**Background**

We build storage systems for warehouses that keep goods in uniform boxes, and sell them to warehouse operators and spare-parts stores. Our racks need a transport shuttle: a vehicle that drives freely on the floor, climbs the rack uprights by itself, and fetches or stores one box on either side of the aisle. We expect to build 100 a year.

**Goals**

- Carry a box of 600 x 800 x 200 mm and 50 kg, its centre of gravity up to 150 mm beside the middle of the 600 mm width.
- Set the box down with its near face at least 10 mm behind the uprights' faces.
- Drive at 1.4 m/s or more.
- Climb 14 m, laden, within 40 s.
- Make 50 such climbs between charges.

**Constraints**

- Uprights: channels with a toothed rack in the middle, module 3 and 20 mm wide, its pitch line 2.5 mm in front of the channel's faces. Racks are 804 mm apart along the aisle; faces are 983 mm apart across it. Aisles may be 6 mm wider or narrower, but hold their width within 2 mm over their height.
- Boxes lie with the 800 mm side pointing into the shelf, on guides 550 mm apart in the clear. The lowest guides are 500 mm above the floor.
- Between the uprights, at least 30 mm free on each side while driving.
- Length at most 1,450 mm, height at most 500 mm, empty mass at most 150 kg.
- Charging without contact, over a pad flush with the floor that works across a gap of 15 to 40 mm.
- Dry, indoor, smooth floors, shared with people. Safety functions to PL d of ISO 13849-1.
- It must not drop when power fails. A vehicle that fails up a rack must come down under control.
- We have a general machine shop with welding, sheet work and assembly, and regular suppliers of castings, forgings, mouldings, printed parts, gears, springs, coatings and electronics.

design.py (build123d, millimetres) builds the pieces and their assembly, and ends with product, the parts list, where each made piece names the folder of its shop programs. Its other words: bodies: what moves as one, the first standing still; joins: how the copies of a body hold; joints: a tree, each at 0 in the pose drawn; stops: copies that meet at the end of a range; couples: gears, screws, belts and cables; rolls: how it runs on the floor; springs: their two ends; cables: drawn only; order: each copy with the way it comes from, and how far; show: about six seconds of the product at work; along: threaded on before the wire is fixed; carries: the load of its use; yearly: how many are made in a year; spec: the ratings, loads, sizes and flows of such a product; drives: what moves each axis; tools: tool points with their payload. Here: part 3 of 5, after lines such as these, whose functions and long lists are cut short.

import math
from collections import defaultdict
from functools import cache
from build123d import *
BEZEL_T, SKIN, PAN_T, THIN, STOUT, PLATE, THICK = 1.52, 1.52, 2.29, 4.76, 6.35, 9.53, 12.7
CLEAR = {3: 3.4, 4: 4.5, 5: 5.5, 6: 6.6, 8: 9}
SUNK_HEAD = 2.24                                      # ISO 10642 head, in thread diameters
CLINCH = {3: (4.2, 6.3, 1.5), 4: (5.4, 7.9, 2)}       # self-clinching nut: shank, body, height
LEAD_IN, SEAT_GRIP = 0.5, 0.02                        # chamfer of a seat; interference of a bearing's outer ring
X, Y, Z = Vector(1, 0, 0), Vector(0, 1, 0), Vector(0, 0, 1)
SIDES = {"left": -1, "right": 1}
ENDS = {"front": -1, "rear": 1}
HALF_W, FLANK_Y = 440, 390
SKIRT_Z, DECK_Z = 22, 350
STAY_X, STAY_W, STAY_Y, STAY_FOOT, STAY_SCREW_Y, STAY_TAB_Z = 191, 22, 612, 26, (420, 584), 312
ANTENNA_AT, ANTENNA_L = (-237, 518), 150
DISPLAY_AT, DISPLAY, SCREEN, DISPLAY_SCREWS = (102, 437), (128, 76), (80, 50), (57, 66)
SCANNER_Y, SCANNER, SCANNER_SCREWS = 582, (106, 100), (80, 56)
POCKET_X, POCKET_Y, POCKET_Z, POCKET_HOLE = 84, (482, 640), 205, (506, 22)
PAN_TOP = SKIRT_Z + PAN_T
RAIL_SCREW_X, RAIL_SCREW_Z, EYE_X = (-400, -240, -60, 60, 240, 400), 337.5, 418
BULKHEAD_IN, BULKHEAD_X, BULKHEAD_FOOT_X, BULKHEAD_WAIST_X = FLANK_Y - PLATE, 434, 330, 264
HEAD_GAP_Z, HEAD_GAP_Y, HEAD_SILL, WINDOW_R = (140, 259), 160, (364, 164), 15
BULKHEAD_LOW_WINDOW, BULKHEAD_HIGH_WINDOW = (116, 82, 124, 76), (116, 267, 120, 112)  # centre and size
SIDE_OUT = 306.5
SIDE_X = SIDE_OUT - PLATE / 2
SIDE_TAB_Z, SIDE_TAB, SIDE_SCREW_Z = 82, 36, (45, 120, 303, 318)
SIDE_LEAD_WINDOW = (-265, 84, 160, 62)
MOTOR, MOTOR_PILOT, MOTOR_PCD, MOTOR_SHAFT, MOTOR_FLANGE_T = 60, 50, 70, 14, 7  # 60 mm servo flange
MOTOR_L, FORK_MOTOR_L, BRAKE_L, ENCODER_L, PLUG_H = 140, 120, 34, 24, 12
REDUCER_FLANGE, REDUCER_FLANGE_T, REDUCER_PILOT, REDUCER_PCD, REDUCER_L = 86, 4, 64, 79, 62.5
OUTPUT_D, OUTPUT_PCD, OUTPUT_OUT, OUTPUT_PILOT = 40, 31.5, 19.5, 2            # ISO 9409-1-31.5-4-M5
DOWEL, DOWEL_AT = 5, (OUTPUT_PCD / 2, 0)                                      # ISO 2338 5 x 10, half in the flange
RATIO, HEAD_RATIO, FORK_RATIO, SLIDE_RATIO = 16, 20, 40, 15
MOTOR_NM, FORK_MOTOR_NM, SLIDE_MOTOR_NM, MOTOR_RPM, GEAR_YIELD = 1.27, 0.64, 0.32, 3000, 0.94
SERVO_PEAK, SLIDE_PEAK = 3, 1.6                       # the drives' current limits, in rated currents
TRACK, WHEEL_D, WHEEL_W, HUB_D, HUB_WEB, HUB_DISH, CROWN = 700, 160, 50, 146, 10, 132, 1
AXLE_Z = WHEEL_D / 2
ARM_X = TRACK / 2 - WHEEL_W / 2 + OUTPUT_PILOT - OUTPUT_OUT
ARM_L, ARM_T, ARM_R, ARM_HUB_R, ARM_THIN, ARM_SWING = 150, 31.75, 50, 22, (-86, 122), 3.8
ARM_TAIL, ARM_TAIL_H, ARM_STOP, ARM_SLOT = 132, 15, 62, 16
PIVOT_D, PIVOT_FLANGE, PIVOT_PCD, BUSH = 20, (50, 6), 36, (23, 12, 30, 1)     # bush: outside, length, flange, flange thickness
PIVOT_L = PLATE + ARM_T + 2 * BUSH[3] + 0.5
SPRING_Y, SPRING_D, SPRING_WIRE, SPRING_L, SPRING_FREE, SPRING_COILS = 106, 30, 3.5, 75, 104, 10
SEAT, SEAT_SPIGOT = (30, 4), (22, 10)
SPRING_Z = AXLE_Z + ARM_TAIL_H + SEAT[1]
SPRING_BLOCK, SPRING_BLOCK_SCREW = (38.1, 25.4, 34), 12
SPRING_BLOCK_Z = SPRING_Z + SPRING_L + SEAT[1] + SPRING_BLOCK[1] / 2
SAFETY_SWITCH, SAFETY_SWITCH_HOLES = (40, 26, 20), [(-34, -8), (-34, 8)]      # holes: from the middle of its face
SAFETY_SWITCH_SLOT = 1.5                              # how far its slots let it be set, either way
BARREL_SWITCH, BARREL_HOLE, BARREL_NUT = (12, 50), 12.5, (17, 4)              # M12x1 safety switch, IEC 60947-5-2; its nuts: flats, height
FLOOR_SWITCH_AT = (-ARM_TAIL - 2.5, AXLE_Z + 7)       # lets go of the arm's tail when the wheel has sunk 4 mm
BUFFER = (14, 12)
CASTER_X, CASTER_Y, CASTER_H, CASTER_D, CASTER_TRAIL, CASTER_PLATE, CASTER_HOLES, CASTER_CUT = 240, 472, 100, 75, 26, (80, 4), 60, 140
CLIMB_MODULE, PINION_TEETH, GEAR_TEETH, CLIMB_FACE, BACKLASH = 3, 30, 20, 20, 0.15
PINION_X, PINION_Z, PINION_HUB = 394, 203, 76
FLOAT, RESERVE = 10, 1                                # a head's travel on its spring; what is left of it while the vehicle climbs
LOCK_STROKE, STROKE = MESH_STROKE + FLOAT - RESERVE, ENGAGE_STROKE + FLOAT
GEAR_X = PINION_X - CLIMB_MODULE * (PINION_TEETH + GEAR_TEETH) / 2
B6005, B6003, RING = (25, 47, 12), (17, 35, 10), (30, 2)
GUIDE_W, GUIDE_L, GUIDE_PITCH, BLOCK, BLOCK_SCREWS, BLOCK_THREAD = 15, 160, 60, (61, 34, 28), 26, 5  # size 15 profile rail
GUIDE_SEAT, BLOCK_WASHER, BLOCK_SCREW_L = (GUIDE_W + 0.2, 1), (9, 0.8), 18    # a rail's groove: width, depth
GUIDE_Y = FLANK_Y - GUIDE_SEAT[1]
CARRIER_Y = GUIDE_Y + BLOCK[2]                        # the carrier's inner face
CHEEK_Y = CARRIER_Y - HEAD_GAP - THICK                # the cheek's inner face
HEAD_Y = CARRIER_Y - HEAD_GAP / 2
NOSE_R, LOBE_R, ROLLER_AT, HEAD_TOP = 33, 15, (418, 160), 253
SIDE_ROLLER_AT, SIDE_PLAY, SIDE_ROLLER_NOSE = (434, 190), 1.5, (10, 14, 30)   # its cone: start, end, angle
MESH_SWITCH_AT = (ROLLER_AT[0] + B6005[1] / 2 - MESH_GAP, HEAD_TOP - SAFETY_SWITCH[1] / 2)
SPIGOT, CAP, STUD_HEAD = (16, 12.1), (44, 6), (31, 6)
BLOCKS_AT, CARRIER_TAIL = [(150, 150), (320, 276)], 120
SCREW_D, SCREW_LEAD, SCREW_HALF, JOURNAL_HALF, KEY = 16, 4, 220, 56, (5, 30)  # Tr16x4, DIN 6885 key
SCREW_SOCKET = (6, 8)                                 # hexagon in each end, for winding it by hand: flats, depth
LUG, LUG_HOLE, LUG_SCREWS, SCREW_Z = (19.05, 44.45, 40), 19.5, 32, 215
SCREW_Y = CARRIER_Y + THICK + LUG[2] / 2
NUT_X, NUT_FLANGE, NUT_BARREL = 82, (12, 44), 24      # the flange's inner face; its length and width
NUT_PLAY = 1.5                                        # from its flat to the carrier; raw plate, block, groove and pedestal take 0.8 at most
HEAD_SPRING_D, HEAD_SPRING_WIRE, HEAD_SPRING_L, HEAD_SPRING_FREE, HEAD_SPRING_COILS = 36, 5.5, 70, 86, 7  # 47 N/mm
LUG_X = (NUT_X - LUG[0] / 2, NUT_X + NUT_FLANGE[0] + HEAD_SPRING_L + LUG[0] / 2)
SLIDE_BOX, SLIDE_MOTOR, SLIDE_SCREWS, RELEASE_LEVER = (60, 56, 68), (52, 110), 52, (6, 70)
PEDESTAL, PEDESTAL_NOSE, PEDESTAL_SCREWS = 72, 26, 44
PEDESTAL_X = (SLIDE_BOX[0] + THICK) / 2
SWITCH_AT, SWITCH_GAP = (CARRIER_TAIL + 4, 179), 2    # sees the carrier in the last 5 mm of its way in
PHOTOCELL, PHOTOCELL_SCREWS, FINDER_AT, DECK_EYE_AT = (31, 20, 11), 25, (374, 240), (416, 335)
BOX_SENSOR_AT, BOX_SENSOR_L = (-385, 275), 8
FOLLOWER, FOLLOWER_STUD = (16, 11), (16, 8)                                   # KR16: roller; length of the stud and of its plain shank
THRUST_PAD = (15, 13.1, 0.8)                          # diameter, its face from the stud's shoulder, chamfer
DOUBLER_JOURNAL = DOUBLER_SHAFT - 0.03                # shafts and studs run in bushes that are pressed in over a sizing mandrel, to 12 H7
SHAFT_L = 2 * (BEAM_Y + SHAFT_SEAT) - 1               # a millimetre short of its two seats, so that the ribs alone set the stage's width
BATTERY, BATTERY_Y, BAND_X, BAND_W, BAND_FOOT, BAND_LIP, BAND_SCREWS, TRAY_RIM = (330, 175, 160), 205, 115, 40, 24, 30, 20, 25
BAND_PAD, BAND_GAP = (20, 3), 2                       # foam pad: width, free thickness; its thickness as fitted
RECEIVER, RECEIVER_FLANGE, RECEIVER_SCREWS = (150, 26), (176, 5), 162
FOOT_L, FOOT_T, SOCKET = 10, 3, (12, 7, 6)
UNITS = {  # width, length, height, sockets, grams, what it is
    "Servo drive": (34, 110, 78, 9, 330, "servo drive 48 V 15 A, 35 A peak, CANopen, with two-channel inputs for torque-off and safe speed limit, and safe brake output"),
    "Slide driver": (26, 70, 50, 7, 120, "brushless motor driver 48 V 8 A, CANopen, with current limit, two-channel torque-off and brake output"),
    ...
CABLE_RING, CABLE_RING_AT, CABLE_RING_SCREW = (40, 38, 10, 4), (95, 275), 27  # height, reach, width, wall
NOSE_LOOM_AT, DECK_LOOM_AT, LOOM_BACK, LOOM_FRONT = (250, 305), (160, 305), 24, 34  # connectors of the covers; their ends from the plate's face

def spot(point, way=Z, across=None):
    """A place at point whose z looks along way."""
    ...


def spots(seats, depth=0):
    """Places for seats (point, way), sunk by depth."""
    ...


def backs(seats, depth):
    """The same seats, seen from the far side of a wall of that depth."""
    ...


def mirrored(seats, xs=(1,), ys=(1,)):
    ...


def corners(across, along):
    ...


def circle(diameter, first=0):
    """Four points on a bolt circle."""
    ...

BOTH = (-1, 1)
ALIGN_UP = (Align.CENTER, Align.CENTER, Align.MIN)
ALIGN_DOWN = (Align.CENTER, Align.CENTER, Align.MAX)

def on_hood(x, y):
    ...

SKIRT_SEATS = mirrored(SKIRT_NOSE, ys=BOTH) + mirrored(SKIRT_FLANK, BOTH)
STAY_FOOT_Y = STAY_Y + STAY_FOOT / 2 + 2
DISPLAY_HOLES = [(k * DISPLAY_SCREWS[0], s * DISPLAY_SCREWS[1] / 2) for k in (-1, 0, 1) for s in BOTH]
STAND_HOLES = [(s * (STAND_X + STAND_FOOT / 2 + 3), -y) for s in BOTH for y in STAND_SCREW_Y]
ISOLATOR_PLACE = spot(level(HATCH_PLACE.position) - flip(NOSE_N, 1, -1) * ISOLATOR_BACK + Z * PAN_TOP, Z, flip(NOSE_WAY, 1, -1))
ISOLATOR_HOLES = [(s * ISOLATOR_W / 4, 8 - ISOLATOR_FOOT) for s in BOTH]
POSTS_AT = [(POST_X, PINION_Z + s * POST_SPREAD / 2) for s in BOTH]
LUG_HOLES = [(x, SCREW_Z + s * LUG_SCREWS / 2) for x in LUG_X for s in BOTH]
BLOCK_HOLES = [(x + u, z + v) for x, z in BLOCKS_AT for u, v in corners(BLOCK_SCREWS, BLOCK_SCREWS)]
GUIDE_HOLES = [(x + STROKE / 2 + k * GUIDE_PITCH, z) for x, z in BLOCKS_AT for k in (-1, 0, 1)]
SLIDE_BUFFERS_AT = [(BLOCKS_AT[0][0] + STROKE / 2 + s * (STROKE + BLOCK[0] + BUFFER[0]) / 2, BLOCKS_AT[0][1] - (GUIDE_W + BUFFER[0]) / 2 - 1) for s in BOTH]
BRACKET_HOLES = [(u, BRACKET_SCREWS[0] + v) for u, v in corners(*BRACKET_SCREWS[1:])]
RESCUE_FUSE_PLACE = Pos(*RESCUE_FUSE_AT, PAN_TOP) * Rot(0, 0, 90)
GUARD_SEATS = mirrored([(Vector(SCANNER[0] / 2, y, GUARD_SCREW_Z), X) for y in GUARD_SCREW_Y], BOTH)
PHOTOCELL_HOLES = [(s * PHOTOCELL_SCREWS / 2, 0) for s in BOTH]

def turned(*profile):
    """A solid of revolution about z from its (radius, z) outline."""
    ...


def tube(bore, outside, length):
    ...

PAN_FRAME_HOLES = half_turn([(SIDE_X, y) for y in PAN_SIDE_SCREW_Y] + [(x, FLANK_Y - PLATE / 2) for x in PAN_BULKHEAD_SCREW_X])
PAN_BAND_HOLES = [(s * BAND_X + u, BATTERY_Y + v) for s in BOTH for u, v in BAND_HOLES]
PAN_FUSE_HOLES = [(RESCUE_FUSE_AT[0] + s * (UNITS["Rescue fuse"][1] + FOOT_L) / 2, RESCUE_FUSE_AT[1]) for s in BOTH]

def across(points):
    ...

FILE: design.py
# ================================================================ bought parts
SCREWS = {  # standard; head diameter, head height and key by thread
    "Cap": ("ISO4762", {3: (5.5, 3, 2.5), 4: (7, 4, 3), 5: (8.5, 5, 4), 6: (10, 6, 5), 8: (13, 8, 6)}),
    "Button": ("ISO7380", {3: (5.7, 1.65, 2), 4: (7.6, 2.2, 2.5), 5: (9.5, 2.75, 3), 6: (10.5, 3.3, 4)}),
    "Sunk": ("ISO10642", {4: (SUNK_HEAD * 4, 0, 2.5), 5: (SUNK_HEAD * 5, 0, 3), 8: (SUNK_HEAD * 8, 0, 5)}),
}
SCREWS["Painted"] = SCREWS["Button"]
EYE, STOP_HEAD, PANEL_NUT = (36, 20, 20, 13), 40, (30, 5)  # DIN 580 M8: ring outside, inside, collar, thread


def hexagon(flats, height):
    with BuildPart() as prism:
        with BuildSketch():
            RegularPolygon(flats / 2, 6, major_radius=False)
        extrude(amount=height)
    return prism.part


def make_screw(kind, d, length):
    head, high, key = SCREWS[kind][1][d]
    r, tip, rim = d / 2, 0.1 * d, head / 2
    top = {"Cap": [(r, 0), (rim, 0), (rim, 0.9 * high), (0.9 * rim, high), (0, high)],
           "Button": [(r, 0), (rim, 0), (rim, 0.15 * high), (0.9 * rim, 0.4 * high), (0.68 * rim, 0.76 * high), (0.41 * rim, high), (0, high)],
           "Sunk": [(r, r - rim), (rim, 0), (0, 0)]}[kind.replace("Painted", "Button")]
    with BuildPart() as screw:
        add(turned((0, -length), (r - tip, -length), (r, tip - length), *top))
        with Locations((0, 0, high - 0.35 * d)):
            add(hexagon(key, d), mode=Mode.SUBTRACT)
    return screw.part


def make_block_screw():
    """M4x18 with a captive washer, whose underside is z = 0. It reaches 4.5 mm into the 5 mm thread of a rail's block."""
    with BuildPart() as screw:
        Cylinder(BLOCK_WASHER[0] / 2, BLOCK_WASHER[1], align=ALIGN_UP)
        with Locations((0, 0, BLOCK_WASHER[1])):
            add(make_screw("Cap", 4, BLOCK_SCREW_L))
    return screw.part


def make_nut(d, flats, height, collar=0):
    with BuildPart() as nut:
        add(hexagon(flats, height))
        if collar:
            Cylinder(0.47 * flats, height + collar, align=ALIGN_UP)
        Hole(d / 2)
    return nut.part


def make_clinch_nut(d):
    shank, body, high = CLINCH[d]
    return turned((d / 2, -0.9), (shank / 2, -0.9), (shank / 2, 0), (body / 2, 0), (body / 2, high), (d / 2, high))


def make_ring(size, outer):
    """One ring of a ball bearing (bore, outside, width)."""
    bore, outside, width = size
    middle = bore + 0.32 * (outside - bore)
    return tube(middle + 0.6, outside, width) if outer else tube(bore, middle, width)


def make_lifting_eye():
    outside, inside, collar, thread = EYE
    with BuildPart() as eye:
        add(turned((0, -thread), (4, -thread), (4, 0), (collar / 2, 0), (collar / 2, 3), (collar / 2 - 3, 6), (0, 6)))
        with Locations((0, 0, outside / 2 + 0.5)):
            Torus((outside + inside) / 4, (outside - inside) / 4, rotation=(90, 0, 0))
    return eye.part


def motor_plugs(length):
    """Where the power and the encoder cable leave a servo."""
    return [Vector(MOTOR / 2 + PLUG_H, 0, z) for z in (ENCODER_L + BRAKE_L + 14 - length, ENCODER_L / 2 - length)]


def rotor_body(length, gap):
    """Shaft, magnet stack and brake disc of a servo, grown by gap."""
    r, brake, end = MOTOR_SHAFT / 2 + gap / 10, ENCODER_L + BRAKE_L / 2 - length, ENCODER_L - length - 6 - gap
    stack = ENCODER_L + BRAKE_L + 8 - length - gap
    return turned((0, 30), (r, 30), (r, gap - 16), (15 + gap, gap - 16), (15 + gap, stack), (r, stack), (r, brake + 2 + gap), (20 + gap, brake + 2 + gap),
                  (20 + gap, brake - 2 - gap), (r, brake - 2 - gap), (r, end), (0, end))


def make_servo(length):
    """Stator, brake and encoder; z = 0 is the flange face."""
    with BuildPart() as case:
        with BuildSketch():
            RectangleRounded(MOTOR, MOTOR, 4)
        extrude(amount=-length)
        with BuildSketch(Plane.XY.offset(-MOTOR_FLANGE_T)):
            with Locations(corners(MOTOR, MOTOR)):
                RectangleRounded(21, 21, 5)
        extrude(amount=-length, mode=Mode.SUBTRACT)
        for z in (-14, ENCODER_L + BRAKE_L - length, ENCODER_L - length):  # seams of end shield, brake and encoder cap
            with BuildSketch(Plane.XY.offset(z)):
                Rectangle(MOTOR + 2, MOTOR + 2)
                Rectangle(MOTOR - 2, MOTOR - 2, mode=Mode.SUBTRACT)
            extrude(amount=1, mode=Mode.SUBTRACT)
        Cylinder(MOTOR_PILOT / 2, 3, align=ALIGN_UP)
        with Locations([plug - X * PLUG_H / 2 for plug in motor_plugs(length)]):
            Box(PLUG_H, 20, 16)
        with Locations(circle(MOTOR_PCD, 45)):
            Hole(CLEAR[5] / 2, MOTOR_FLANGE_T)
        add(rotor_body(length, 0.5), mode=Mode.SUBTRACT)
    return case.part


def shaft_key(play):
    """The key on a servo's shaft, grown by play; z = 0 is the motor's flange."""
    with BuildPart() as key:
        with Locations((MOTOR_SHAFT / 2 - 0.5, 0, 18)):
            Box(KEY[0] + 10 * play, KEY[0] + play, 20 + 200 * play)
    return key.part


def make_rotor(length):
    with BuildPart() as rotor:
        add([rotor_body(length, 0), shaft_key(0)])
    return rotor.part


def output_body(gap):
    r = OUTPUT_D / 2 + gap
    return turned((0, -24 - gap), (r + 4, -24 - gap), (r + 4, gap), (r, gap), (r, OUTPUT_OUT - LEAD_IN), (r - LEAD_IN, OUTPUT_OUT), (0, OUTPUT_OUT))


def input_body(gap):
    return turned((0, 5 - REDUCER_L - gap), (13 + gap, 5 - REDUCER_L - gap), (13 + gap, gap - 30), (6 + gap, gap - 30), (6 + gap, -24.5), (0, -24.5))


def make_reducer():
    """The housing of a two-stage planetary reducer with an output flange; z = 0 is its mounting face."""
    body, flange, pilot, t = MOTOR / 2, REDUCER_FLANGE / 2, REDUCER_PILOT / 2, REDUCER_FLANGE_T
    with BuildPart() as housing:
        add(turned((0, -42), (body, -42), (body, -t), (flange, -t), (flange, 0), (pilot, 0), (pilot, 6), (pilot - 1, 7), (body, 7), (body, 14), (0, 14)))
        with BuildSketch(Plane.XY.offset(-REDUCER_L)):
            RectangleRounded(MOTOR + 0.5, MOTOR + 0.5, 4)
        extrude(amount=21)
        with Locations(circle(REDUCER_PCD)):
            Hole(CLEAR[4] / 2, t)
        with Locations((0, 0, -REDUCER_L)):
            Hole(MOTOR_PILOT / 2, 3.5)
            Hole(MOTOR_SHAFT / 2 + 4, 6)
            with Locations(circle(MOTOR_PCD, 45)):
                Hole(5 / 2, 12)
        add([output_body(0.05), input_body(0.05)], mode=Mode.SUBTRACT)
    return housing.part


def make_reducer_output():
    with BuildPart() as output:
        add(output_body(0))
        with Locations([(x, y, OUTPUT_OUT) for x, y in circle(OUTPUT_PCD, 45)]):
            Hole(5 / 2, 9)
        with Locations((*DOWEL_AT, OUTPUT_OUT)):
            Hole(DOWEL / 2, DOWEL)
    return output.part


def make_reducer_input():
    """Sun gear and the keyed hub for the motor's shaft."""
    with BuildPart() as sun:
        add(input_body(0))
        with Locations((0, 0, -REDUCER_L)):
            Hole(MOTOR_SHAFT / 2 + 0.01, 31)
            add(shaft_key(0.03), mode=Mode.SUBTRACT)
    return sun.part


def make_dowel():
    r = DOWEL / 2
    return turned((0, 0), (r - 0.5, 0), (r, 0.5), (r, 2 * DOWEL - 0.5), (r - 0.5, 2 * DOWEL), (0, 2 * DOWEL))


def make_pivot_bush():
    outside, length, flange, t = BUSH
    bore, seat = (PIVOT_D + 0.04) / 2, (outside + 0.05) / 2
    return turned((bore, t - length), (seat, t - length), (seat, 0), (flange / 2, 0), (flange / 2, t), (bore, t))


def make_buffer():
    with BuildPart() as buffer:
        Cylinder(BUFFER[0] / 2, BUFFER[1], align=ALIGN_UP)
        Hole(5 / 2, 9)
    return buffer.part


def kingpin(gap):
    return turned((0, 82 - gap), (12 + gap, 82 - gap), (12 + gap, 85 + gap), (8 + gap, 85 + gap), (8 + gap, 91), (0, 91))


def make_caster_plate():
    side, t = CASTER_PLATE
    with BuildPart() as plate:
        with BuildSketch(Plane.XY.offset(CASTER_H)):
            RectangleRounded(side, side, 8)
            with Locations(corners(CASTER_HOLES, CASTER_HOLES)):
                Circle(CLEAR[8] / 2, mode=Mode.SUBTRACT)
        extrude(amount=-t)
        with Locations((0, 0, CASTER_H - t)):
            Cylinder(28, 6, align=ALIGN_DOWN)
        add(kingpin(0))
    return plate.part


def make_caster_fork():
    r = CASTER_D / 2
    with BuildPart() as fork:
        with BuildSketch(Plane.YZ):
            Polygon((-18, 84), (CASTER_TRAIL - 10, r - 7), (CASTER_TRAIL + 10, r - 7), (CASTER_TRAIL + 10, r + 10), (18, 84), align=None)
        extrude(amount=19, both=True)
        Box(31, 200, 2 * 81, mode=Mode.SUBTRACT)
        with Locations((0, 0, 80)):
            Cylinder(28, 9.95, align=ALIGN_UP)
        with Locations(spot((0, CASTER_TRAIL, r), X)):
            Cylinder(4, 42)
        add(kingpin(0.05), mode=Mode.SUBTRACT)
    return fork.part


def make_caster_wheel():
    r = CASTER_D / 2
    half = [(4.03, 15.4), (12, 15.4), (12, 8), (r - 10, 8), (r - 10, 14), (r - 3, 14), (r, 10)]
    return turned(*half, *[(x, -z) for x, z in half[::-1]])


def guide_section(gap):
    w = GUIDE_W / 2 + gap
    half = [(w, -gap), (w, 6 + gap), (w - 2, 8 + gap), (w - 2, 10 - gap), (w, 12 - gap), (w, GUIDE_W + gap)]
    return half + [(-y, z) for y, z in half[::-1]]


def make_guide_rail():
    with BuildPart() as rail:
        with BuildSketch(Plane.YZ):
            Polygon(*guide_section(0), align=None)
        extrude(amount=GUIDE_L / 2, both=True)
        with GridLocations(GUIDE_PITCH, 0, 3, 1):
            Hole(5 / 2, 8)
    return rail.part


def make_guide_block():
    length, width, high = BLOCK
    with BuildPart() as block:
        with Locations((0, 0, high)):
            Box(40, width, high - 4, align=ALIGN_DOWN)
        with Locations((0, 0, high - 1)):
            Box(length, width - 1, high - 5, align=ALIGN_DOWN)
        with BuildSketch(Plane.YZ):
            Polygon(*guide_section(0.03), align=None)
        extrude(amount=length, both=True, mode=Mode.SUBTRACT)
        with Locations([(x, y, high) for x, y in corners(BLOCK_SCREWS, BLOCK_SCREWS)]):
            Hole(4 / 2, BLOCK_THREAD)
    return block.part

CLIP_Z = PEDESTAL_X + THICK / 2


def make_slide_screw():
    """Along z: a right-hand thread at -z, a left-hand one at +z, and two k5 journals between them.
    It is relieved in the gearmotor's sleeve, which drives it by the key and leaves the guiding to the bearings. The threads are plain"""
    r, journal, relief = SCREW_D / 2, B6003[0] / 2 + 0.004, B6003[0] / 2 - 0.05
    half = [(relief, SLIDE_BOX[0] / 2), (journal, SLIDE_BOX[0] / 2 + 1), (journal, CLIP_Z), (8.1, CLIP_Z), (8.1, CLIP_Z + 1.1), (journal, CLIP_Z + 1.1), (journal, JOURNAL_HALF), (r, JOURNAL_HALF + 1), (r, SCREW_HALF - 2), (r - 2, SCREW_HALF), (0, SCREW_HALF)]
    with BuildPart() as screw:
        add(turned(*half, *[(x, -z) for x, z in half[::-1]]))
        with Locations((B6003[0] / 2 - 0.5, 0, 0)):
            add(make_key(), mode=Mode.SUBTRACT)
        with Locations([spot(Z * s * SCREW_HALF, Z * -s) for s in BOTH]):
            add(hexagon(*SCREW_SOCKET), mode=Mode.SUBTRACT)
    return screw.part


def make_key():
    with BuildPart() as key:
        with BuildSketch(Plane.YZ):
            SlotOverall(KEY[1], KEY[0], rotation=90)
        extrude(amount=KEY[0] / 2, both=True)
    return key.part


def make_circlip():
    with BuildPart() as clip:
        add(tube(16.2, 22, 1))
        Box(20, 3, 3, align=(Align.MIN, Align.CENTER, Align.CENTER), mode=Mode.SUBTRACT)
    return clip.part


def make_slide_nut():
    """Along z from its inner face. A flat of its flange takes its torque to the carrier, after 4 degrees of play, which are 0.05 mm along the screw.
    The barrel guides the head's spring and ends its travel."""
    with BuildPart() as nut:
        Box(LUG[2] - 2 * NUT_PLAY, NUT_FLANGE[1], NUT_FLANGE[0], align=ALIGN_UP)
        Cylinder(NUT_BARREL / 2, NUT_FLANGE[0] + HEAD_SPRING_L - FLOAT, align=ALIGN_UP)
        Hole(SCREW_D / 2 + 0.03)
    return nut.part


def make_slide_motor():
    """A bevel gearmotor with a brake and a hollow shaft along z, and a centring spigot on either face; the motor hangs toward -y."""
    (long, deep, high), spigot, reach = SLIDE_BOX, B6003[1] / 2 - SEAT_GRIP, THICK - B6003[2]
    with BuildPart() as case:
        with BuildSketch():
            RectangleRounded(deep, high, 6)
        extrude(amount=long / 2, both=True)
        with Locations(spot((0, -high / 2, 0), -Y)):
            Cylinder(SLIDE_MOTOR[0] / 2, SLIDE_MOTOR[1] - 20, align=ALIGN_UP)
            Cylinder(SLIDE_MOTOR[0] / 2 - 4, SLIDE_MOTOR[1], align=ALIGN_UP)
        with Locations((0, 26 - high / 2 - SLIDE_MOTOR[1], 0)):
            Cylinder(RELEASE_LEVER[0] / 2, RELEASE_LEVER[1], align=ALIGN_UP)
        with Locations([(0, y * SLIDE_SCREWS / 2, z * long / 2) for y in BOTH for z in BOTH]):
            Hole(5 / 2, 10)
        for way in BOTH:
            with Locations(spot(Z * way * long / 2, Z * way)):
                add(turned((15, 0), (spigot, 0), (spigot, reach - 0.3), (spigot - 0.3, reach), (15, reach)))
        Hole(13.05)
        Cylinder(20.05, 10.1, mode=Mode.SUBTRACT)
    return case.part


def make_slide_sleeve():
    with BuildPart() as sleeve:
        Cylinder(13, SLIDE_BOX[0] - 1)
        Cylinder(20, 10)
        Hole(B6003[0] / 2 + 0.01)
        Box(B6003[0] / 2 + 2.3, KEY[0] + 0.02, SLIDE_BOX[0], align=(Align.MIN, Align.CENTER, Align.CENTER), mode=Mode.SUBTRACT)
    return sleeve.part


def make_box_sensor():
    with BuildPart() as sensor:
        Cylinder(4, BOX_SENSOR_L, align=ALIGN_UP)
        with Locations((0, 0, -4)):
            add(hexagon(13, 4))
        Cylinder(4, 14, align=ALIGN_DOWN)
    return sensor.part


def make_barrel_switch():
    """Threaded all along, so that its two nuts set the gap. z = 0 is its face."""
    (d, length), c = BARREL_SWITCH, LEAD_IN
    return turned((0, -length), (d / 2 - c, -length), (d / 2, c - length), (d / 2, -c), (d / 2 - c, 0), (0, 0))


def make_safety_switch():
    """Its face lies at x = 0 and looks along +x, and slots set its gap; z = 0 lies on the plate."""
    with BuildPart() as switch:
        with BuildSketch():
            RectangleRounded(*SAFETY_SWITCH[:2], 1.5, align=(Align.MAX, Align.CENTER))
            with Locations(SAFETY_SWITCH_HOLES):
                SlotCenterToCenter(2 * SAFETY_SWITCH_SLOT, CLEAR[3], mode=Mode.SUBTRACT)
        extrude(amount=SAFETY_SWITCH[2])
    return switch.part


def make_photocell():
    """Looks along +x; z = 0 lies on the plate."""
    with BuildPart() as cell:
        with BuildSketch():
            RectangleRounded(*PHOTOCELL[:2], 1.5)
            with Locations(PHOTOCELL_HOLES):
                Circle(CLEAR[3] / 2, mode=Mode.SUBTRACT)
        extrude(amount=PHOTOCELL[2])
        with Locations([spot((PHOTOCELL[0] / 2, s * 5, PHOTOCELL[2] / 2), X) for s in BOTH]):
            Cylinder(3.5, 1.5)
    return cell.part


def follower_stud(gap):
    w = FOLLOWER[1]
    return turned((0, -FOLLOWER_STUD[0]), (3, -FOLLOWER_STUD[0]), (3, 0), (6 + gap, 0), (6 + gap, 1.5 + gap), (4 + gap, 1.5 + gap), (4 + gap, w - 1 - gap), (6 + gap, w - 1 - gap), (6 + gap, w + 1.1), (0, w + 1.1))


def make_follower_stud(pad):
    """On the fork its head carries a chamfered polymer thrust pad, which guides the stage sideways."""
    (d, face, c), back = THRUST_PAD, FOLLOWER[1] + 0.7
    with BuildPart() as stud:
        add(follower_stud(0))
        if pad:
            add(turned((0, back), (d / 2, back), (d / 2, face - c), (d / 2 - 1.25 * c, face), (0, face)))
        with Locations((0, 0, FOLLOWER[1] - 2)):
            add(hexagon(3, 5), mode=Mode.SUBTRACT)
    return stud.part


def make_follower_roller():
    with BuildPart() as roller:
        with Locations((0, 0, 0.6)):
            Cylinder(FOLLOWER[0] / 2, FOLLOWER[1], align=ALIGN_UP)
        add(follower_stud(0.03), mode=Mode.SUBTRACT)
    return roller.part


def make_doubler_shaft():
    r, end, c = DOUBLER_JOURNAL / 2, SHAFT_L / 2, LEAD_IN
    return turned((0, -end), (r - c, -end), (r, c - end), (r, end - c), (r - c, end), (0, end))


def make_scanner():
    """A safety laser scanner: base, neck, conical window and cap. It looks toward -y."""
    w, d = SCANNER
    with BuildPart() as scanner:
        with BuildSketch() as base:
            Rectangle(w, d)
            fillet(base.vertices().group_by(Axis.Y)[0], 9)
        extrude(amount=60)
        chamfer(scanner.edges().group_by(Axis.Z)[-1], 4)
        add(turned((0, 60), (40, 60), (40, 71), (38, 73), (50, 105), (52, 105), (52, 117), (50, 119), (0, 119)))
        with Locations((0, -d / 2, 38)):
            Box(28, 2, 16, mode=Mode.SUBTRACT)
        with Locations(spot((0, d / 2, 28), Y)):
            Cylinder(7, 6, align=ALIGN_UP)
        with Locations(corners(*SCANNER_SCREWS) + spots(GUARD_SEATS)):
            Hole(5 / 2, 9)
    return scanner.part


def make_scanner_display():
    with BuildPart() as display:
        with Locations((0, 0.5 - SCANNER[1] / 2, 38)):
            Box(28, 1, 16)
    return display.part


def make_display():
    """z = 0 is the hood's face."""
    with BuildPart() as display:
        Box(SCREEN[0] + 3, SCREEN[1] + 3, 22, align=ALIGN_DOWN)
        with Locations((0, 0, -SKIN)):
            Box(DISPLAY[0] - 4, DISPLAY[1], 6, align=ALIGN_DOWN)
        with Locations(DISPLAY_HOLES):
            Hole(3 / 2, 9)
    return display.part


PANEL_DEPTH = 38


def panel_switch(*head):
    """A 22 mm panel device with the given head; z = 0 is the panel's face."""
    return turned((0, -PANEL_DEPTH), (9.5, -PANEL_DEPTH), (9.5, -14), (11, -14), (11, 0), *head)


def make_stop_switch():
    return panel_switch((17, 0), (17, 5), (14, 8), (0, 8))


def make_stop_head():
    r = STOP_HEAD / 2
    return turned((0, 8), (r - 4, 8), (r - 3, 34), (r, 40), (r, 45), (r - 4, 48), (0, 49))


def make_start_button():
    return panel_switch((12.5, 0), (12.5, 1.5), (10.5, 3), (9, 3), (9, 2), (0, 2))


def make_release_button():
    return panel_switch((14.5, 0), (14.5, 7), (13, 9), (13, 20), (10, 24), (0, 24))


def make_key_switch():
    return panel_switch((14.5, 0), (14.5, 7), (12.5, 10), (0, 10))


def make_key_barrel():
    return turned((0, 10), (12, 10), (11, 22), (9, 24), (0, 24))


def make_switch_key():
    with BuildPart() as key:
        with BuildSketch(Plane.YZ):
            with Locations((0, 29)):
                Rectangle(8, 10)
            with Locations((0, 41)):
                Circle(10)
            with Locations((0, 45)):
                Circle(2.5, mode=Mode.SUBTRACT)
        extrude(amount=1.2, both=True)
    return key.part


def make_antenna():
    return turned((0, -12), (3, -12), (3, 0), (10, 0), (10, 3), (4.5, 7), (4, 60), (3, ANTENNA_L - 2), (1.5, ANTENNA_L), (0, ANTENNA_L))


def make_isolator():
    """z = 0 is the bracket's rear face; the shaft points to the hatch."""
    with BuildPart() as isolator:
        Box(46, 46, 34, align=ALIGN_DOWN)
        Cylinder(11, 12, align=ALIGN_UP)
        Cylinder(6, 16, align=ALIGN_UP)
        with Locations((0, 0, 14)):
            Box(7, 19, 14, align=ALIGN_UP)
    return isolator.part


def make_panel_socket():
    """A keyed 22 mm socket with an M20 coupling thread; z = 0 is the panel's face."""
    return turned((0, -LOOM_BACK), (9.5, -LOOM_BACK), (9.5, -17), (11, -17), (11, 0), (14, 0), (14, 3), (10, 3), (10, 14), (8, 14), (8, 5), (0, 5))


def make_loom_plug():
    return turned((0, 5), (7.9, 5), (7.9, 14), (10, 14), (10, 5), (13, 5), (13, 18), (10, 20), (10, LOOM_FRONT), (0, LOOM_FRONT))


def sockets(kind):
    """The mouths of a unit's keyed sockets, which stand in one row or in two."""
    width, length, high, count, *_ = UNITS[kind]
    rows = [0] if count <= 10 else [-width / 4, width / 4]
    each = math.ceil(count / len(rows))
    return [Vector(x, (k + 0.5 - each / 2) * (length - 16) / each, high + SOCKET[2]) for k in range(each) for x in rows][:count]


def make_unit(kind):
    """A housed unit with two fixing feet, cooling ribs on the tall ones, and its sockets on top."""
    width, length, high, *_ = UNITS[kind]
    with BuildPart() as unit:
        with BuildSketch():
            RectangleRounded(width, length, 2)
        extrude(amount=high)
        Box(width - 6, length + 2 * FOOT_L, FOOT_T, align=ALIGN_UP)
        if high > 40:
            with Locations([(s * width / 2, 0, z) for s in BOTH for z in range(12, high - 8, 9)]):
                Box(6, length - 12, 4, mode=Mode.SUBTRACT)
        with Locations(sockets(kind)):
            Box(*SOCKET, align=ALIGN_DOWN)
        with GridLocations(0, length + FOOT_L, 1, 2):
            Hole(CLEAR[4] / 2, FOOT_T)
    return unit.part


BATTERY_POSTS = [Vector(x, -BATTERY[1] / 2 - 8, BATTERY[2] - 17) for x in (60, 20, -20, -60)]  # plus, minus, charge, CAN


def make_battery():
    with BuildPart() as battery:
        with BuildSketch():
            RectangleRounded(*BATTERY[:2], 6)
        extrude(amount=BATTERY[2])
        fillet(battery.edges().filter_by(Plane.XY), 4)
        with Locations([spot(post, -Y) for post in BATTERY_POSTS]):
            Cylinder(9, 8, align=ALIGN_DOWN)
    return battery.part


def make_receiver():
    """z = 0 lies on the pan; the potted coil reaches through it."""
    with BuildPart() as receiver:
        with BuildSketch(Plane.XY.offset(-PAN_T)):
            RectangleRounded(RECEIVER[0], RECEIVER[0], 12)
        extrude(amount=RECEIVER[1] + PAN_T)
        with BuildSketch():
            RectangleRounded(RECEIVER_FLANGE[0], RECEIVER_FLANGE[0], 7)
            with Locations(corners(RECEIVER_SCREWS, RECEIVER_SCREWS)):
                Circle(4 / 2, mode=Mode.SUBTRACT)
        extrude(amount=RECEIVER_FLANGE[1] + 2)
    return receiver.part


def make_battery_pad():
    """z = 0 is the sticky face, under the band's lip."""
    with BuildPart() as pad:
        Box(BAND_W, *BAND_PAD, align=ALIGN_DOWN)
    return pad.part


def make_edge_trim(window):
    """Lines a window of a frame plate where cables pass; z = 0 is the face that it is pushed in from."""
    *_, w, h = window
    with BuildPart() as trim:
        for lip, z, amount in ((3, 0, 1.5), (0, 0, -PLATE), (0.7, -PLATE, -1.5)):
            with BuildSketch(Plane.XY.offset(z)):
                RectangleRounded(w + 2 * lip, h + 2 * lip, WINDOW_R + lip)
                RectangleRounded(w - 3, h - 3, WINDOW_R - 1.5, mode=Mode.SUBTRACT)
            extrude(amount=amount)
    return trim.part


def make_cable_ring():
    """Carries the cables that run the length of the vehicle. z = 0 lies on the side plate, y is up."""
    high, reach, width, wall = CABLE_RING
    with BuildPart() as ring:
        with BuildSketch(Plane.YZ):
            with Locations((0, reach / 2)):
                RectangleRounded(high, reach, 3)
                RectangleRounded(high - 2 * wall, reach - 2 * wall, 3, mode=Mode.SUBTRACT)
        extrude(amount=width / 2, both=True)
        with BuildSketch():
            with Locations((0, CABLE_RING_SCREW - 3)):
                Rectangle(width, 20)
            with Locations((0, CABLE_RING_SCREW)):
                Circle(CLEAR[5] / 2, mode=Mode.SUBTRACT)
        extrude(amount=wall)
    return ring.part


def make_grommet(hole):
    r = hole / 2
    return turned((r - 2.5, 1.5), (r + 2, 1.5), (r + 2, 0), (r, 0), (r, -SKIN), (r + 0.7, -SKIN), (r, -SKIN - 1.5), (r - 2.5, -SKIN - 1.5))


# ================================================================ where everything goes, and in which order
places, bodies, screws = defaultdict(list), defaultdict(list), {}
joins, joints, couples, stops, drives, springs, wheels = [], [], [], [], [], [], []


def copy_of(piece, place, body="frame"):
    places[piece].append(place)
    bodies[body].append(name := f"{piece}-{len(places[piece])}")
    return name


def way_of(place):
    return Plane(place).z_dir


def numbers(v):
    return [round(c, 4) for c in v]


class Bench:
    """The steps that build the vehicle, or one of its groups."""

    def __init__(self, name):
        self.name, self.steps = name, []

    def step(self, names, *path):
        """Puts copies in along a path, given from their place outward."""
        move = {"from": numbers(path[0].normalized()), "travel": round(path[0].length, 1)} if len(path) == 1 else {"path": [numbers(p) for p in path]}
        self.steps.append({"put": names, **move} if path else {"put": names})

    def put(self, piece, place, *path, body="frame"):
        self.step([name := copy_of(piece, place, body)], *path)
        return name

    def mount(self, group, *path):
        self.steps.append({"group": group.name, "steps": group.steps})
        self.step([f"@{group.name}"], *path)

    def each(self, piece, seats, travel, body="frame"):
        """Puts a copy on each seat, along the seat's way."""
        by_way, names = defaultdict(list), []
        for point, way in seats:
            names.append(copy_of(piece, spot(point, way), body))
            by_way[tuple(numbers(way))].append(names[-1])
        for way, some in by_way.items():
            self.step(some, Vector(way) * travel)
        return names

    def screw(self, kind, d, length, seats, body="frame"):
        screws[piece := f"{kind} screw M{d}x{length}"] = (kind, d, length)
        return self.each(piece, seats, length + 11, body)

    def clinch(self, sheet, seats, d=4):
        joins.extend([nut, sheet, "press"] for nut in self.each(f"Clinch nut M{d}", seats, 6))

    def standoffs(self, sheet, d, length, seats):
        """Pressed in from the far face, which the seats lie on."""
        names = [copy_of(f"Standoff M{d}x{length}", spot(point, way)) for point, way in seats]
        self.step(names, -seats[0][1] * (length + 2))
        joins.extend([name, sheet, "press"] for name in names)


def seats_on(place, points, z=0, way=1):
    """Seats at points of a place's plane, at the height z, that look along its z (or against it)."""
    return [((place * Pos(x, y, z)).position, way_of(place) * way) for x, y in points]


def joint(name, kind, on, point, axis, **more):
    joints.append({"name": name, "type": kind, "on": on, "moves": name, "at": numbers(point), "axis": numbers(axis), **more})
    return name


def drive(name, by, torque, speed, peak=SERVO_PEAK):
    drives.append({"joint": name, "by": by, "rated": round(torque, 1), "peak": round(peak * torque, 1), "speed": round(speed), "brake": True})


motor_cables, switch_leads = {}, {}


GEARMOTORS = {"Drive": ("Drive servo", MOTOR_L, RATIO), "Head": ("Drive servo", MOTOR_L, HEAD_RATIO), "Fork": ("Fork servo", FORK_MOTOR_L, FORK_RATIO)}


def gearmotor(bench, name, place, body, output, kind):
    """Reducer and servo on the plate whose face is at place; the reducer's flange turns the joint output."""
    motor, length, ratio = GEARMOTORS[kind]
    out, back = way_of(place), place * Pos(0, 0, -REDUCER_L)
    rotor = joint(f"{name} rotor", "hinge", body, place.position, out)
    reducer = [copy_of(f"{kind} reducer", place, body), copy_of(f"{kind} reducer output", place, output), copy_of(f"{kind} reducer input", place, rotor)]
    bench.step(reducer, -out * 30)
    bench.screw("Cap", 4, 14, seats_on(place, circle(REDUCER_PCD), -REDUCER_FLANGE_T, -1), body)
    servo = [copy_of(motor, back, body), copy_of(f"{motor} rotor", back, rotor)]
    bench.step(servo, -out * 40)
    bench.screw("Cap", 5, 16, seats_on(back, circle(MOTOR_PCD, 45), -MOTOR_FLANGE_T, -1), body)
    couples.append({"follows": rotor, "drive": output, "ratio": ratio, "between": [reducer[2], reducer[1]], "unit": True})
    motor_cables[name] = [(body, (back * Pos(plug)).position) for plug in motor_plugs(length)]
    return servo


def dowel(bench, place, body):
    bench.put("Dowel", place * Pos(*DOWEL_AT, OUTPUT_OUT - DOWEL), way_of(place) * 12, body=body)


def on_flange(bench, piece, place, body, grip, length):
    """A gear on the output of the reducer at place."""
    at = place * Pos(0, 0, OUTPUT_OUT - OUTPUT_PILOT)
    dowel(bench, place, body)
    name = bench.put(piece, at, way_of(place) * 30, body=body)
    bench.screw("Cap", 5, length, seats_on(at, circle(OUTPUT_PCD, 45), grip), body)
    return name


def bearing(bench, size, place, inner, outer, way):
    names = [copy_of(f"Bearing {size} inner ring", place, inner), copy_of(f"Bearing {size} outer ring", place, outer)]
    bench.step(names, way)
    return names


def buffer(bench, point, way, kind, length, wall, body="frame"):
    name = bench.put("Buffer", spot(point, way), way * 20, body=body)
    bench.screw(kind, 5, length, [(point - way * wall, -way)], body)
    return name


def barrel_switch(bench, name, piece, point, way, wall, reach):
    """Goes through a wall whose near side lies at point, and ends with its face at reach from there."""
    bench.put(piece, spot(point + way * reach, way), -way * (reach + 10))
    bench.each("Switch nut", [(point, -way), (point + way * wall, way)], BARREL_SWITCH[1])
    switch_leads[name] = point + way * (reach - BARREL_SWITCH[1])


def safety_switch(bench, name, place, body="frame"):
    bench.put("Safety switch", place, way_of(place) * 20, body=body)
    bench.screw("Cap", 3, 25, seats_on(place, SAFETY_SWITCH_HOLES, SAFETY_SWITCH[2]), body)
    switch_leads[name] = (place * Pos(-SAFETY_SWITCH[0], 0, SAFETY_SWITCH[2] / 2)).position


def panel_socket(bench, piece, point, way, wall):
    bench.put(piece, spot(point, way), way * 30)
    bench.each("Panel nut", [(point - way * wall, -way)], 25)


def under_pan(points):
    return [(Vector(x, y, SKIRT_Z), -Z) for x, y in points]


TURN = {-1: Rot(0, 0, 0), 1: Rot(0, 0, 180)}          # from the front to either end
vehicle = Bench("vehicle")
bodies["frame"] = []

# ---- frame
pan = vehicle.put("Base pan", Location())
vehicle.clinch(pan, backs(SKIRT_SEATS, SKIN + PAN_T) + under_pan(PAN_BAND_HOLES + PAN_FUSE_HOLES))
for sx in BOTH:
    vehicle.put("Side plate", spot((sx * SIDE_X, 0, 0), X, Y), Z * 60)
for sy in BOTH:
    vehicle.put("Bulkhead", spot((0, sy * BULKHEAD_IN, 0), Y * sy, X * -sy), Y * sy * 12, Z * 400)
    vehicle.screw("Cap", 5, 20, [(Vector(x, sy * FLANK_Y, z), Y * sy) for x, z in across([(SIDE_X, z) for z in SIDE_SCREW_Z])])
vehicle.screw("Button", 5, 12, under_pan(PAN_FRAME_HOLES))
for sx, sy in corners(2, 2):
    x, z, *_ = BULKHEAD_HIGH_WINDOW
    vehicle.put("High window trim", spot((sx * x, sy * BULKHEAD_IN, z), Y * -sy, X), Y * -sy * 20)
    if sx == -sy:
        x, z, *_ = BULKHEAD_LOW_WINDOW
        vehicle.put("Low window trim", spot((sx * x, sy * BULKHEAD_IN, z), Y * -sy, X), Y * -sy * 20)

# ---- casters
for end, sy in ENDS.items():
    for side, sx in SIDES.items():
        name, at = f"{end} {side} caster", Pos(sx * CASTER_X, sy * CASTER_Y, 0)
        axle = (at * Pos(0, CASTER_TRAIL, CASTER_D / 2)).position
        swivel = joint(name, "hinge", "frame", at.position + Z * CASTER_H, Z)
        wheel = joint(f"{name} wheel", "hinge", swivel, axle, X)
        bench = Bench(name)
        bench.put("Caster bracket", Pos(sx * CASTER_X, 0, 0) * TURN[-sy])
        bench.step([copy_of("Caster plate", at), copy_of("Caster fork", at, swivel), tyre := copy_of("Caster wheel", spot(axle, X), wheel)], -Z * 30)
        bench.screw("Cap", 8, 25, seats_on(at, corners(CASTER_HOLES, CASTER_HOLES), CASTER_H - CASTER_PLATE[1], -1))
        bench.each("Lock nut M8", seats_on(at, corners(CASTER_HOLES, CASTER_HOLES), CASTER_H + STOUT), 20)
        vehicle.mount(bench, Z * 400)
        vehicle.screw("Cap", 6, 16, [(Vector(sx * CASTER_X + u, sy * BULKHEAD_IN, z), Y * -sy) for u, z in BRACKET_HOLES])
        wheels.append([wheel, tyre])

# ---- drive units
for side, sx in SIDES.items():
    out = X * sx
    on_plate = lambda y, z, depth=0: spot((sx * (SIDE_OUT - depth), y, z), out, Y)
    at, pivot = spot((sx * ARM_X, 0, AXLE_Z), out, Y), on_plate(ARM_L, AXLE_Z, PLATE)
    swing = joint(f"{side} swing arm", "hinge", "frame", (at * Pos(ARM_L, 0, 0)).position, X, range=[-ARM_SWING, ARM_SWING])
    wheel = joint(f"{side} wheel", "hinge", swing, Vector(sx * TRACK / 2, 0, AXLE_Z), out)
    vehicle.put("Pivot pin", pivot, -out * 60)
    vehicle.screw("Cap", 5, 14, seats_on(pivot, circle(PIVOT_PCD, 45), -PIVOT_FLANGE[1], -1))
    stop = buffer(vehicle, on_plate(-ARM_STOP, AXLE_Z).position, out, "Cap", 16, PLATE)
    vehicle.put("Side window trim", on_plate(*SIDE_LEAD_WINDOW[:2]), out * 20)
    safety_switch(vehicle, f"{side} floor", on_plate(*FLOOR_SWITCH_AT))
    bench = Bench(f"{side} drive unit")
    arm = bench.put("Swing arm", at, body=swing)
    for z, way in ((0, -out), (ARM_T, out)):
        joins.append([bench.put("Pivot bush", spot((at * Pos(ARM_L, 0, z)).position, way), way * 15, body=swing), arm, "press"])
    servo = gearmotor(bench, f"{side} wheel", reducer := spot(at.position, out, Z), swing, wheel, "Drive")
    foot = Vector(sx * (ARM_X + ARM_T / 2), -SPRING_Y, SPRING_Z)
    bench.put("Spring seat", Pos(foot - Z * SEAT[1]), Z * 20, body=swing)
    bench.screw("Cap", 6, 25, [(foot + Z * SEAT_SPIGOT[1], Z)], swing)
    vehicle.mount(bench, out * 40, Z * 23, out * 230)
    vehicle.put("Axle cap", pivot * Pos(0, 0, PIVOT_L), out * 20)
    vehicle.screw("Sunk", 8, 20, seats_on(pivot, [(0, 0)], PIVOT_L + CAP[1]))
    springs.append({"copy": vehicle.put("Wheel spring", Pos(foot), Z * 20, out * 60, body=swing), "from": [swing, numbers(foot)], "to": ["frame", numbers(foot + Z * SPRING_L)]})
    bench = Bench(f"{side} spring block")
    block = spot((sx * SIDE_OUT, -SPRING_Y, SPRING_BLOCK_Z), out, Y * sx)
    bench.put("Spring block", block)
    bench.put("Spring seat", spot(foot + Z * (SPRING_L + SEAT[1]), -Z), -Z * 20)
    bench.screw("Cap", 6, 25, [(foot + Z * (SPRING_L - SEAT_SPIGOT[1]), -Z)])
    vehicle.mount(bench, Z * 30, out * 60)
    vehicle.screw("Cap", 6, 20, seats_on(block, [(s * SPRING_BLOCK_SCREW, 0) for s in BOTH], -PLATE, -1))
    bench, hub = Bench(f"{side} wheel"), reducer * Pos(0, 0, OUTPUT_OUT - OUTPUT_PILOT)
    core = bench.put("Wheel hub", hub, body=wheel)
    joins.append([tyre := bench.put("Tyre", hub, out * 60, body=wheel), core, "overmould"])
    dowel(vehicle, reducer, wheel)
    vehicle.mount(bench, out * 8, Z * 400)
    vehicle.screw("Cap", 5, 16, seats_on(hub, circle(OUTPUT_PCD, 45), OUTPUT_PILOT + HUB_WEB), wheel)
    stops += [{"joint": swing, "at": s * ARM_SWING, "between": [arm, stop]} for s in BOTH]
    drive(wheel, servo, MOTOR_NM * RATIO * GEAR_YIELD, 6 * MOTOR_RPM / RATIO)
    wheels.append([wheel, tyre])

# ---- climbing heads and their slide screws
# Laden, a pinion needs 22 N m to climb. Beside the outstretched fork, with the load 150 mm off its middle, it needs 37 N m for the seconds of a pick; its brake holds 66 N m.
# The heads engage in three steps, on the floor:
#   1. The nuts go out by 53 mm, which is full mesh in the widest aisle. A pinion that lands tip on tip stays back on its spring, by 6 mm there and by 9 in a true aisle;
#      in a narrow one its barrel meets the lug, at 51 mm at the earliest, and the nuts stop and turn back by 1 mm.
#   2. The pinions creep downward by one tooth, with 12 N m at most: those in mesh stall, the others drop in.
#   3. With all four mesh switches on, the nuts go on until their barrels meet the lugs, and turn back by 1 mm. This takes up an aisle that is 6 mm too wide or narrow.
# Over their height two uprights keep their distance within 2 mm. Each spring then presses with 1125 to 1220 N, and with 1030 N while a snagged fork pushes the
# vehicle to one side; at the drive's peak torque the teeth push a head back with 850 N. Behind the springs stands the braked, self-locking screw:
# with both barrels on their lugs, a pinion keeps 4 of its 6 mm of mesh, and 2 where the uprights are furthest apart. The screw needs 3.7 N m at most.
CLIMB_RATIO, SCREW_TURN = HEAD_RATIO * PINION_TEETH / GEAR_TEETH, 360 * STROKE / SCREW_LEAD

for end, sy in ENDS.items():
    out, heads, nuts = Y * sy, {}, {}
    for side, sx in SIDES.items():
        name = f"{end} {side}"
        at = lambda x, z, y: Vector(sx * x, sy * y, z)
        flat = lambda y: spot(at(0, 0, y + THICK / 2), Y * -sx, X * sx)
        nut = nuts[sx] = joint(f"{name} slide nut", "slide", "frame", at(NUT_X, SCREW_Z, SCREW_Y), X * sx, range=[0, STROKE])
        head = heads[sx] = joint(f"{name} head", "slide", nut, at(PINION_X, PINION_Z, HEAD_Y), X * sx, range=[-FLOAT, 0], after={f"{end} slide screw": SCREW_TURN})
        pinion = joint(f"{name} pinion", "hinge", head, at(PINION_X, PINION_Z, HEAD_Y), Y)
        gear = joint(f"{name} gear", "hinge", head, at(GEAR_X, PINION_Z, HEAD_Y), Y)
        blocks = []
        for x, z in BLOCKS_AT:
            rail = copy_of("Guide rail", spot(at(x + STROKE / 2, z, GUIDE_Y), out, X))
            blocks.append(copy_of("Guide block", spot(at(x, z, GUIDE_Y), out, X), head))
            vehicle.step([rail, blocks[-1]], out * 40)
        vehicle.screw("Cap", 5, 16, [(at(x, z, BULKHEAD_IN), -out) for x, z in GUIDE_HOLES])
        for (x, z), position in zip(SLIDE_BUFFERS_AT, (0, STROKE)):
            stops.append({"joint": nut, "at": position, "between": [blocks[0], buffer(vehicle, at(x, z, FLANK_Y), out, "Cap", 16, PLATE)]})
        barrel_switch(vehicle, f"{name} slide", "Slide switch", at(*SWITCH_AT, BULKHEAD_IN), out, PLATE, CARRIER_Y - SWITCH_GAP - BULKHEAD_IN)

        bench, reducer = Bench(f"{name} head"), spot(at(GEAR_X, PINION_Z, CHEEK_Y), out, X * -sx)
        bench.put("Cheek", flat(CHEEK_Y), body=head)
        servo = gearmotor(bench, f"{name} head", reducer, head, gear, "Head")
        driver = on_flange(bench, "Drive gear", reducer, gear, CLIMB_FACE, 25)
        axis = lambda y, way=out: spot(at(PINION_X, PINION_Z, y), way, X)
        bench.put("Pinion axle", axis(HEAD_Y), out * 40, body=head)
        bench.put("Spacer ring", axis(CHEEK_Y + THICK), out * 50, body=head)
        small = Bench(f"{name} pinion")
        wheel = small.put("Pinion", axis(HEAD_Y) * Rot(0, 0, 180 / PINION_TEETH), body=pinion)
        joins.append([bearing(small, 6005, axis(HEAD_Y - RING[1] / 2, -out), head, pinion, -out * 20)[1], wheel, "press"])
        small.put("Spacer ring", axis(HEAD_Y - RING[1] / 2), out * 20, body=head)
        joins.append([bearing(small, 6005, axis(HEAD_Y + RING[1] / 2), head, pinion, out * 20)[1], wheel, "press"])
        bench.mount(small, out * 50)
        bench.put("Spacer ring", axis(CARRIER_Y - RING[1]), out * 20, body=head)
        bench.each("Head post", [(at(x, z, CHEEK_Y + THICK), out) for x, z in POSTS_AT], 40, head)
        bench.put("Carrier", flat(CARRIER_Y), out * 30, body=head)
        bench.screw("Cap", 6, 55, [(at(x, z, CHEEK_Y), -out) for x, z in POSTS_AT], head)
        for plate, y, way in (("inner", CHEEK_Y, -out), ("outer", CARRIER_Y + THICK, out)):
            bench.put("Axle cap", axis(y, way), way * 20, body=head)
            bench.screw("Sunk", 8, 20, seats_on(axis(y, way), [(0, 0)], CAP[1]), head)
            face, reach = spot(at(*ROLLER_AT, y), way), RING[1] + B6005[2]
            roller = joint(f"{name} {plate} roller", "hinge", head, face.position + way * (reach - B6005[2] / 2), Y)
            bench.put("Spacer ring", face, way * 20, body=head)
            bearing(bench, 6005, face * Pos(0, 0, RING[1]), head, roller, way * 20)
            bench.put("Roller stud", face * Pos(0, 0, reach), way * 20, body=head)
            bench.screw("Sunk", 8, 30, seats_on(face, [(0, 0)], reach + STUD_HEAD[1]), head)
            face, small = spot(at(*SIDE_ROLLER_AT, y) - way * THICK / 2, X * sx), Bench(f"{name} {plate} side roller")
            roller = joint(small.name, "hinge", head, (face * Pos(0, 0, FOLLOWER[1] / 2)).position, X)
            small.step([copy_of("Side follower stud", face, head), ring := copy_of("Side follower roller", face, roller)])
            joins.append([small.put("Side roller", face, X * sx * 20, body=roller), ring, "glue"])
            bench.mount(small, X * sx * 20)
        safety_switch(bench, f"{name} head", spot(at(*MESH_SWITCH_AT, CHEEK_Y), -out, X * sx), head)
        finder = spot(at(*FINDER_AT, CARRIER_Y + THICK), out, X * sx)
        bench.put("Photocell", finder, out * 20, body=head)
        bench.screw("Button", 3, 20, seats_on(finder, PHOTOCELL_HOLES, PHOTOCELL[2]), head)
        vehicle.mount(bench, out * 1, X * sx * 340)
        vehicle.each("Block screw", [(at(x, z, CARRIER_Y + THICK), out) for x, z in BLOCK_HOLES], 30, head)
        couples.append({"follows": gear, "drive": pinion, "ratio": -PINION_TEETH / GEAR_TEETH, "between": [driver, wheel]})
        drive(pinion, servo, MOTOR_NM * CLIMB_RATIO * GEAR_YIELD * 0.98, 6 * MOTOR_RPM / CLIMB_RATIO)

    at = spot((0, sy * SCREW_Y, SCREW_Z), X, Y)
    screw = joint(f"{end} slide screw", "hinge", "frame", at.position, X, range=[0, SCREW_TURN])
    bench = Bench(f"{end} slide drive")
    motor = [copy_of("Slide motor", at), copy_of("Slide motor sleeve", at, screw)]
    bench.step(motor)
    small = Bench(f"{end} slide screw")
    spindle = small.put("Slide screw", at, body=screw)
    small.put("Key", at * Pos(B6003[0] / 2 - 0.5, 0, 0), Y * 10, body=screw)
    bench.mount(small, X * 260)
    for sx in BOTH:
        face = spot(at.position + X * sx * SLIDE_BOX[0] / 2, X * sx, out)
        pedestal = bench.put("Pedestal", face, X * sx * 200)
        inner, outer = bearing(bench, 6003, face * Pos(0, 0, THICK - B6003[2]), screw, "frame", X * sx * 200)
        joins += [[outer, pedestal, "press"], [inner, spindle, "press"]]
        bench.screw("Cap", 5, 20, seats_on(face, [(0, s * SLIDE_SCREWS / 2) for s in BOTH], THICK))
        bench.put("Circlip", face * Pos(0, 0, THICK), X * sx * 200, body=screw)
    for sx in BOTH:
        along, seat = lambda x: at.position + X * sx * x, NUT_X + NUT_FLANGE[0]
        lug = lambda x: bench.put("Slide lug", spot(along(x) - out * LUG[2] / 2, out, X), X * sx * 150, body=heads[sx])
        inner = lug(LUG_X[0])
        nut = bench.put("Slide nut right-hand" if sx < 0 else "Slide nut left-hand", spot(along(NUT_X), X * sx, Y), X * sx * 130, body=nuts[sx])
        spring = bench.put("Head spring", spot(along(seat), X * sx), X * sx * 130, body=heads[sx])
        outer = lug(LUG_X[1])
        springs.append({"copy": spring, "from": [nuts[sx], numbers(along(seat))], "to": [heads[sx], numbers(along(seat + HEAD_SPRING_L))]})
        stops += [{"joint": heads[sx], "at": 0, "between": [inner, nut]}, {"joint": heads[sx], "at": -FLOAT, "between": [outer, nut]}]
        couples.append({"follows": nuts[sx], "drive": screw, "ratio": SCREW_LEAD / 360, "between": [nut, spindle], "unit": True})
    vehicle.mount(bench, out * 100)
    vehicle.screw("Cap", 6, 20, [(Vector(x, sy * BULKHEAD_IN, SCREW_Z + z), -out) for x, z in corners(2 * PEDESTAL_X, PEDESTAL_SCREWS)])
    for sx in BOTH:
        vehicle.screw("Cap", 6, 50, [(Vector(sx * x, sy * (CARRIER_Y + THICK + LUG[2]), z), out) for x, z in LUG_HOLES], heads[sx])
    drive(screw, motor, SLIDE_MOTOR_NM * SLIDE_RATIO * 0.9, 6 * MOTOR_RPM / SLIDE_RATIO, SLIDE_PEAK)

# ---- the covers' sockets
NOSE_LOOMS = {sy: Vector(-sy * NOSE_LOOM_AT[0], sy * FLANK_Y, NOSE_LOOM_AT[1]) for sy in BOTH}
DECK_LOOMS = {(sx, sy): Vector(sx * SIDE_OUT, sy * DECK_LOOM_AT[0], DECK_LOOM_AT[1]) for sx in BOTH for sy in BOTH}
for sy, point in NOSE_LOOMS.items():
    panel_socket(vehicle, "Loom socket", point, Y * sy, PLATE)
for (sx, _), point in DECK_LOOMS.items():
    panel_socket(vehicle, "Loom socket", point, X * sx, PLATE)

# ---- rescue fuse, cross rails, hood stays, scanners and the isolator
vehicle.put("Rescue fuse", RESCUE_FUSE_PLACE, Z * 400)
vehicle.screw("Button", 4, 10, seats_on(Location(), PAN_FUSE_HOLES, PAN_TOP + FOOT_T))
for end, sy in ENDS.items():
    out, turn = Y * sy, TURN[sy]
    vehicle.put("Cross rail", spot((0, sy * FLANK_Y, 0), out, X * -sy), Z * 60)
    vehicle.screw("Cap", 5, 18, [(Vector(x, sy * FLANK_Y, RAIL_SCREW_Z), out) for x in RAIL_SCREW_X])
    for side, sx in SIDES.items():
        bench, x = Bench(f"{end} {side} hood stay"), sx * STAY_X
        stay = bench.put("Hood stay", Pos(x, 0, 0) * turn)
        tab, foot = (Vector(x, sy * (FLANK_Y + SKIN), STAY_TAB_Z), out), (Vector(x, sy * STAY_FOOT_Y, PAN_TOP + SKIN), Z)
        bench.clinch(stay, backs(mirrored([on_hood(x, y) for y in STAY_SCREW_Y], ys=[sy]), 2 * SKIN) + [tab, foot])
        vehicle.mount(bench, out * 1, Z * 400)
        vehicle.screw("Cap", 4, 14, backs([tab], SKIN + PLATE))
        vehicle.screw("Button", 4, 8, backs([foot], SKIN + PAN_T))
    bench, feet = Bench(f"{end} scanner"), seats_on(turn, STAND_HOLES, PAN_TOP + PAN_T)
    bench.clinch(bench.put("Scanner stand", turn), feet)
    bench.put("Scanner pocket", turn, Z * 20)
    bench.put("Scanner grommet", turn * Pos(0, -POCKET_HOLE[0], POCKET_Z + SKIN), Z * 10)
    at = turn * Pos(0, -SCANNER_Y, POCKET_Z + SKIN)
    small = Bench(f"{end} guarded scanner")
    small.step([copy_of("Scanner", at), copy_of("Scanner display", at)])
    small.put("Scanner guard", at, Z * 100)
    small.screw("Button", 5, 8, [seats_on(at * place, [(0, 0)], SKIN)[0] for place in spots(GUARD_SEATS)])
    bench.mount(small, Z * 110)
    bench.screw("Cap", 5, 12, seats_on(at, corners(*SCANNER_SCREWS), -SKIN - PAN_T, -1))
    vehicle.mount(bench, Z * 400)
    vehicle.screw("Button", 4, 10, backs(feet, 2 * PAN_T))

bench, feet = Bench("isolator"), seats_on(ISOLATOR_PLACE, ISOLATOR_HOLES, THIN)
bench.clinch(bench.put("Isolator bracket", ISOLATOR_PLACE), feet)
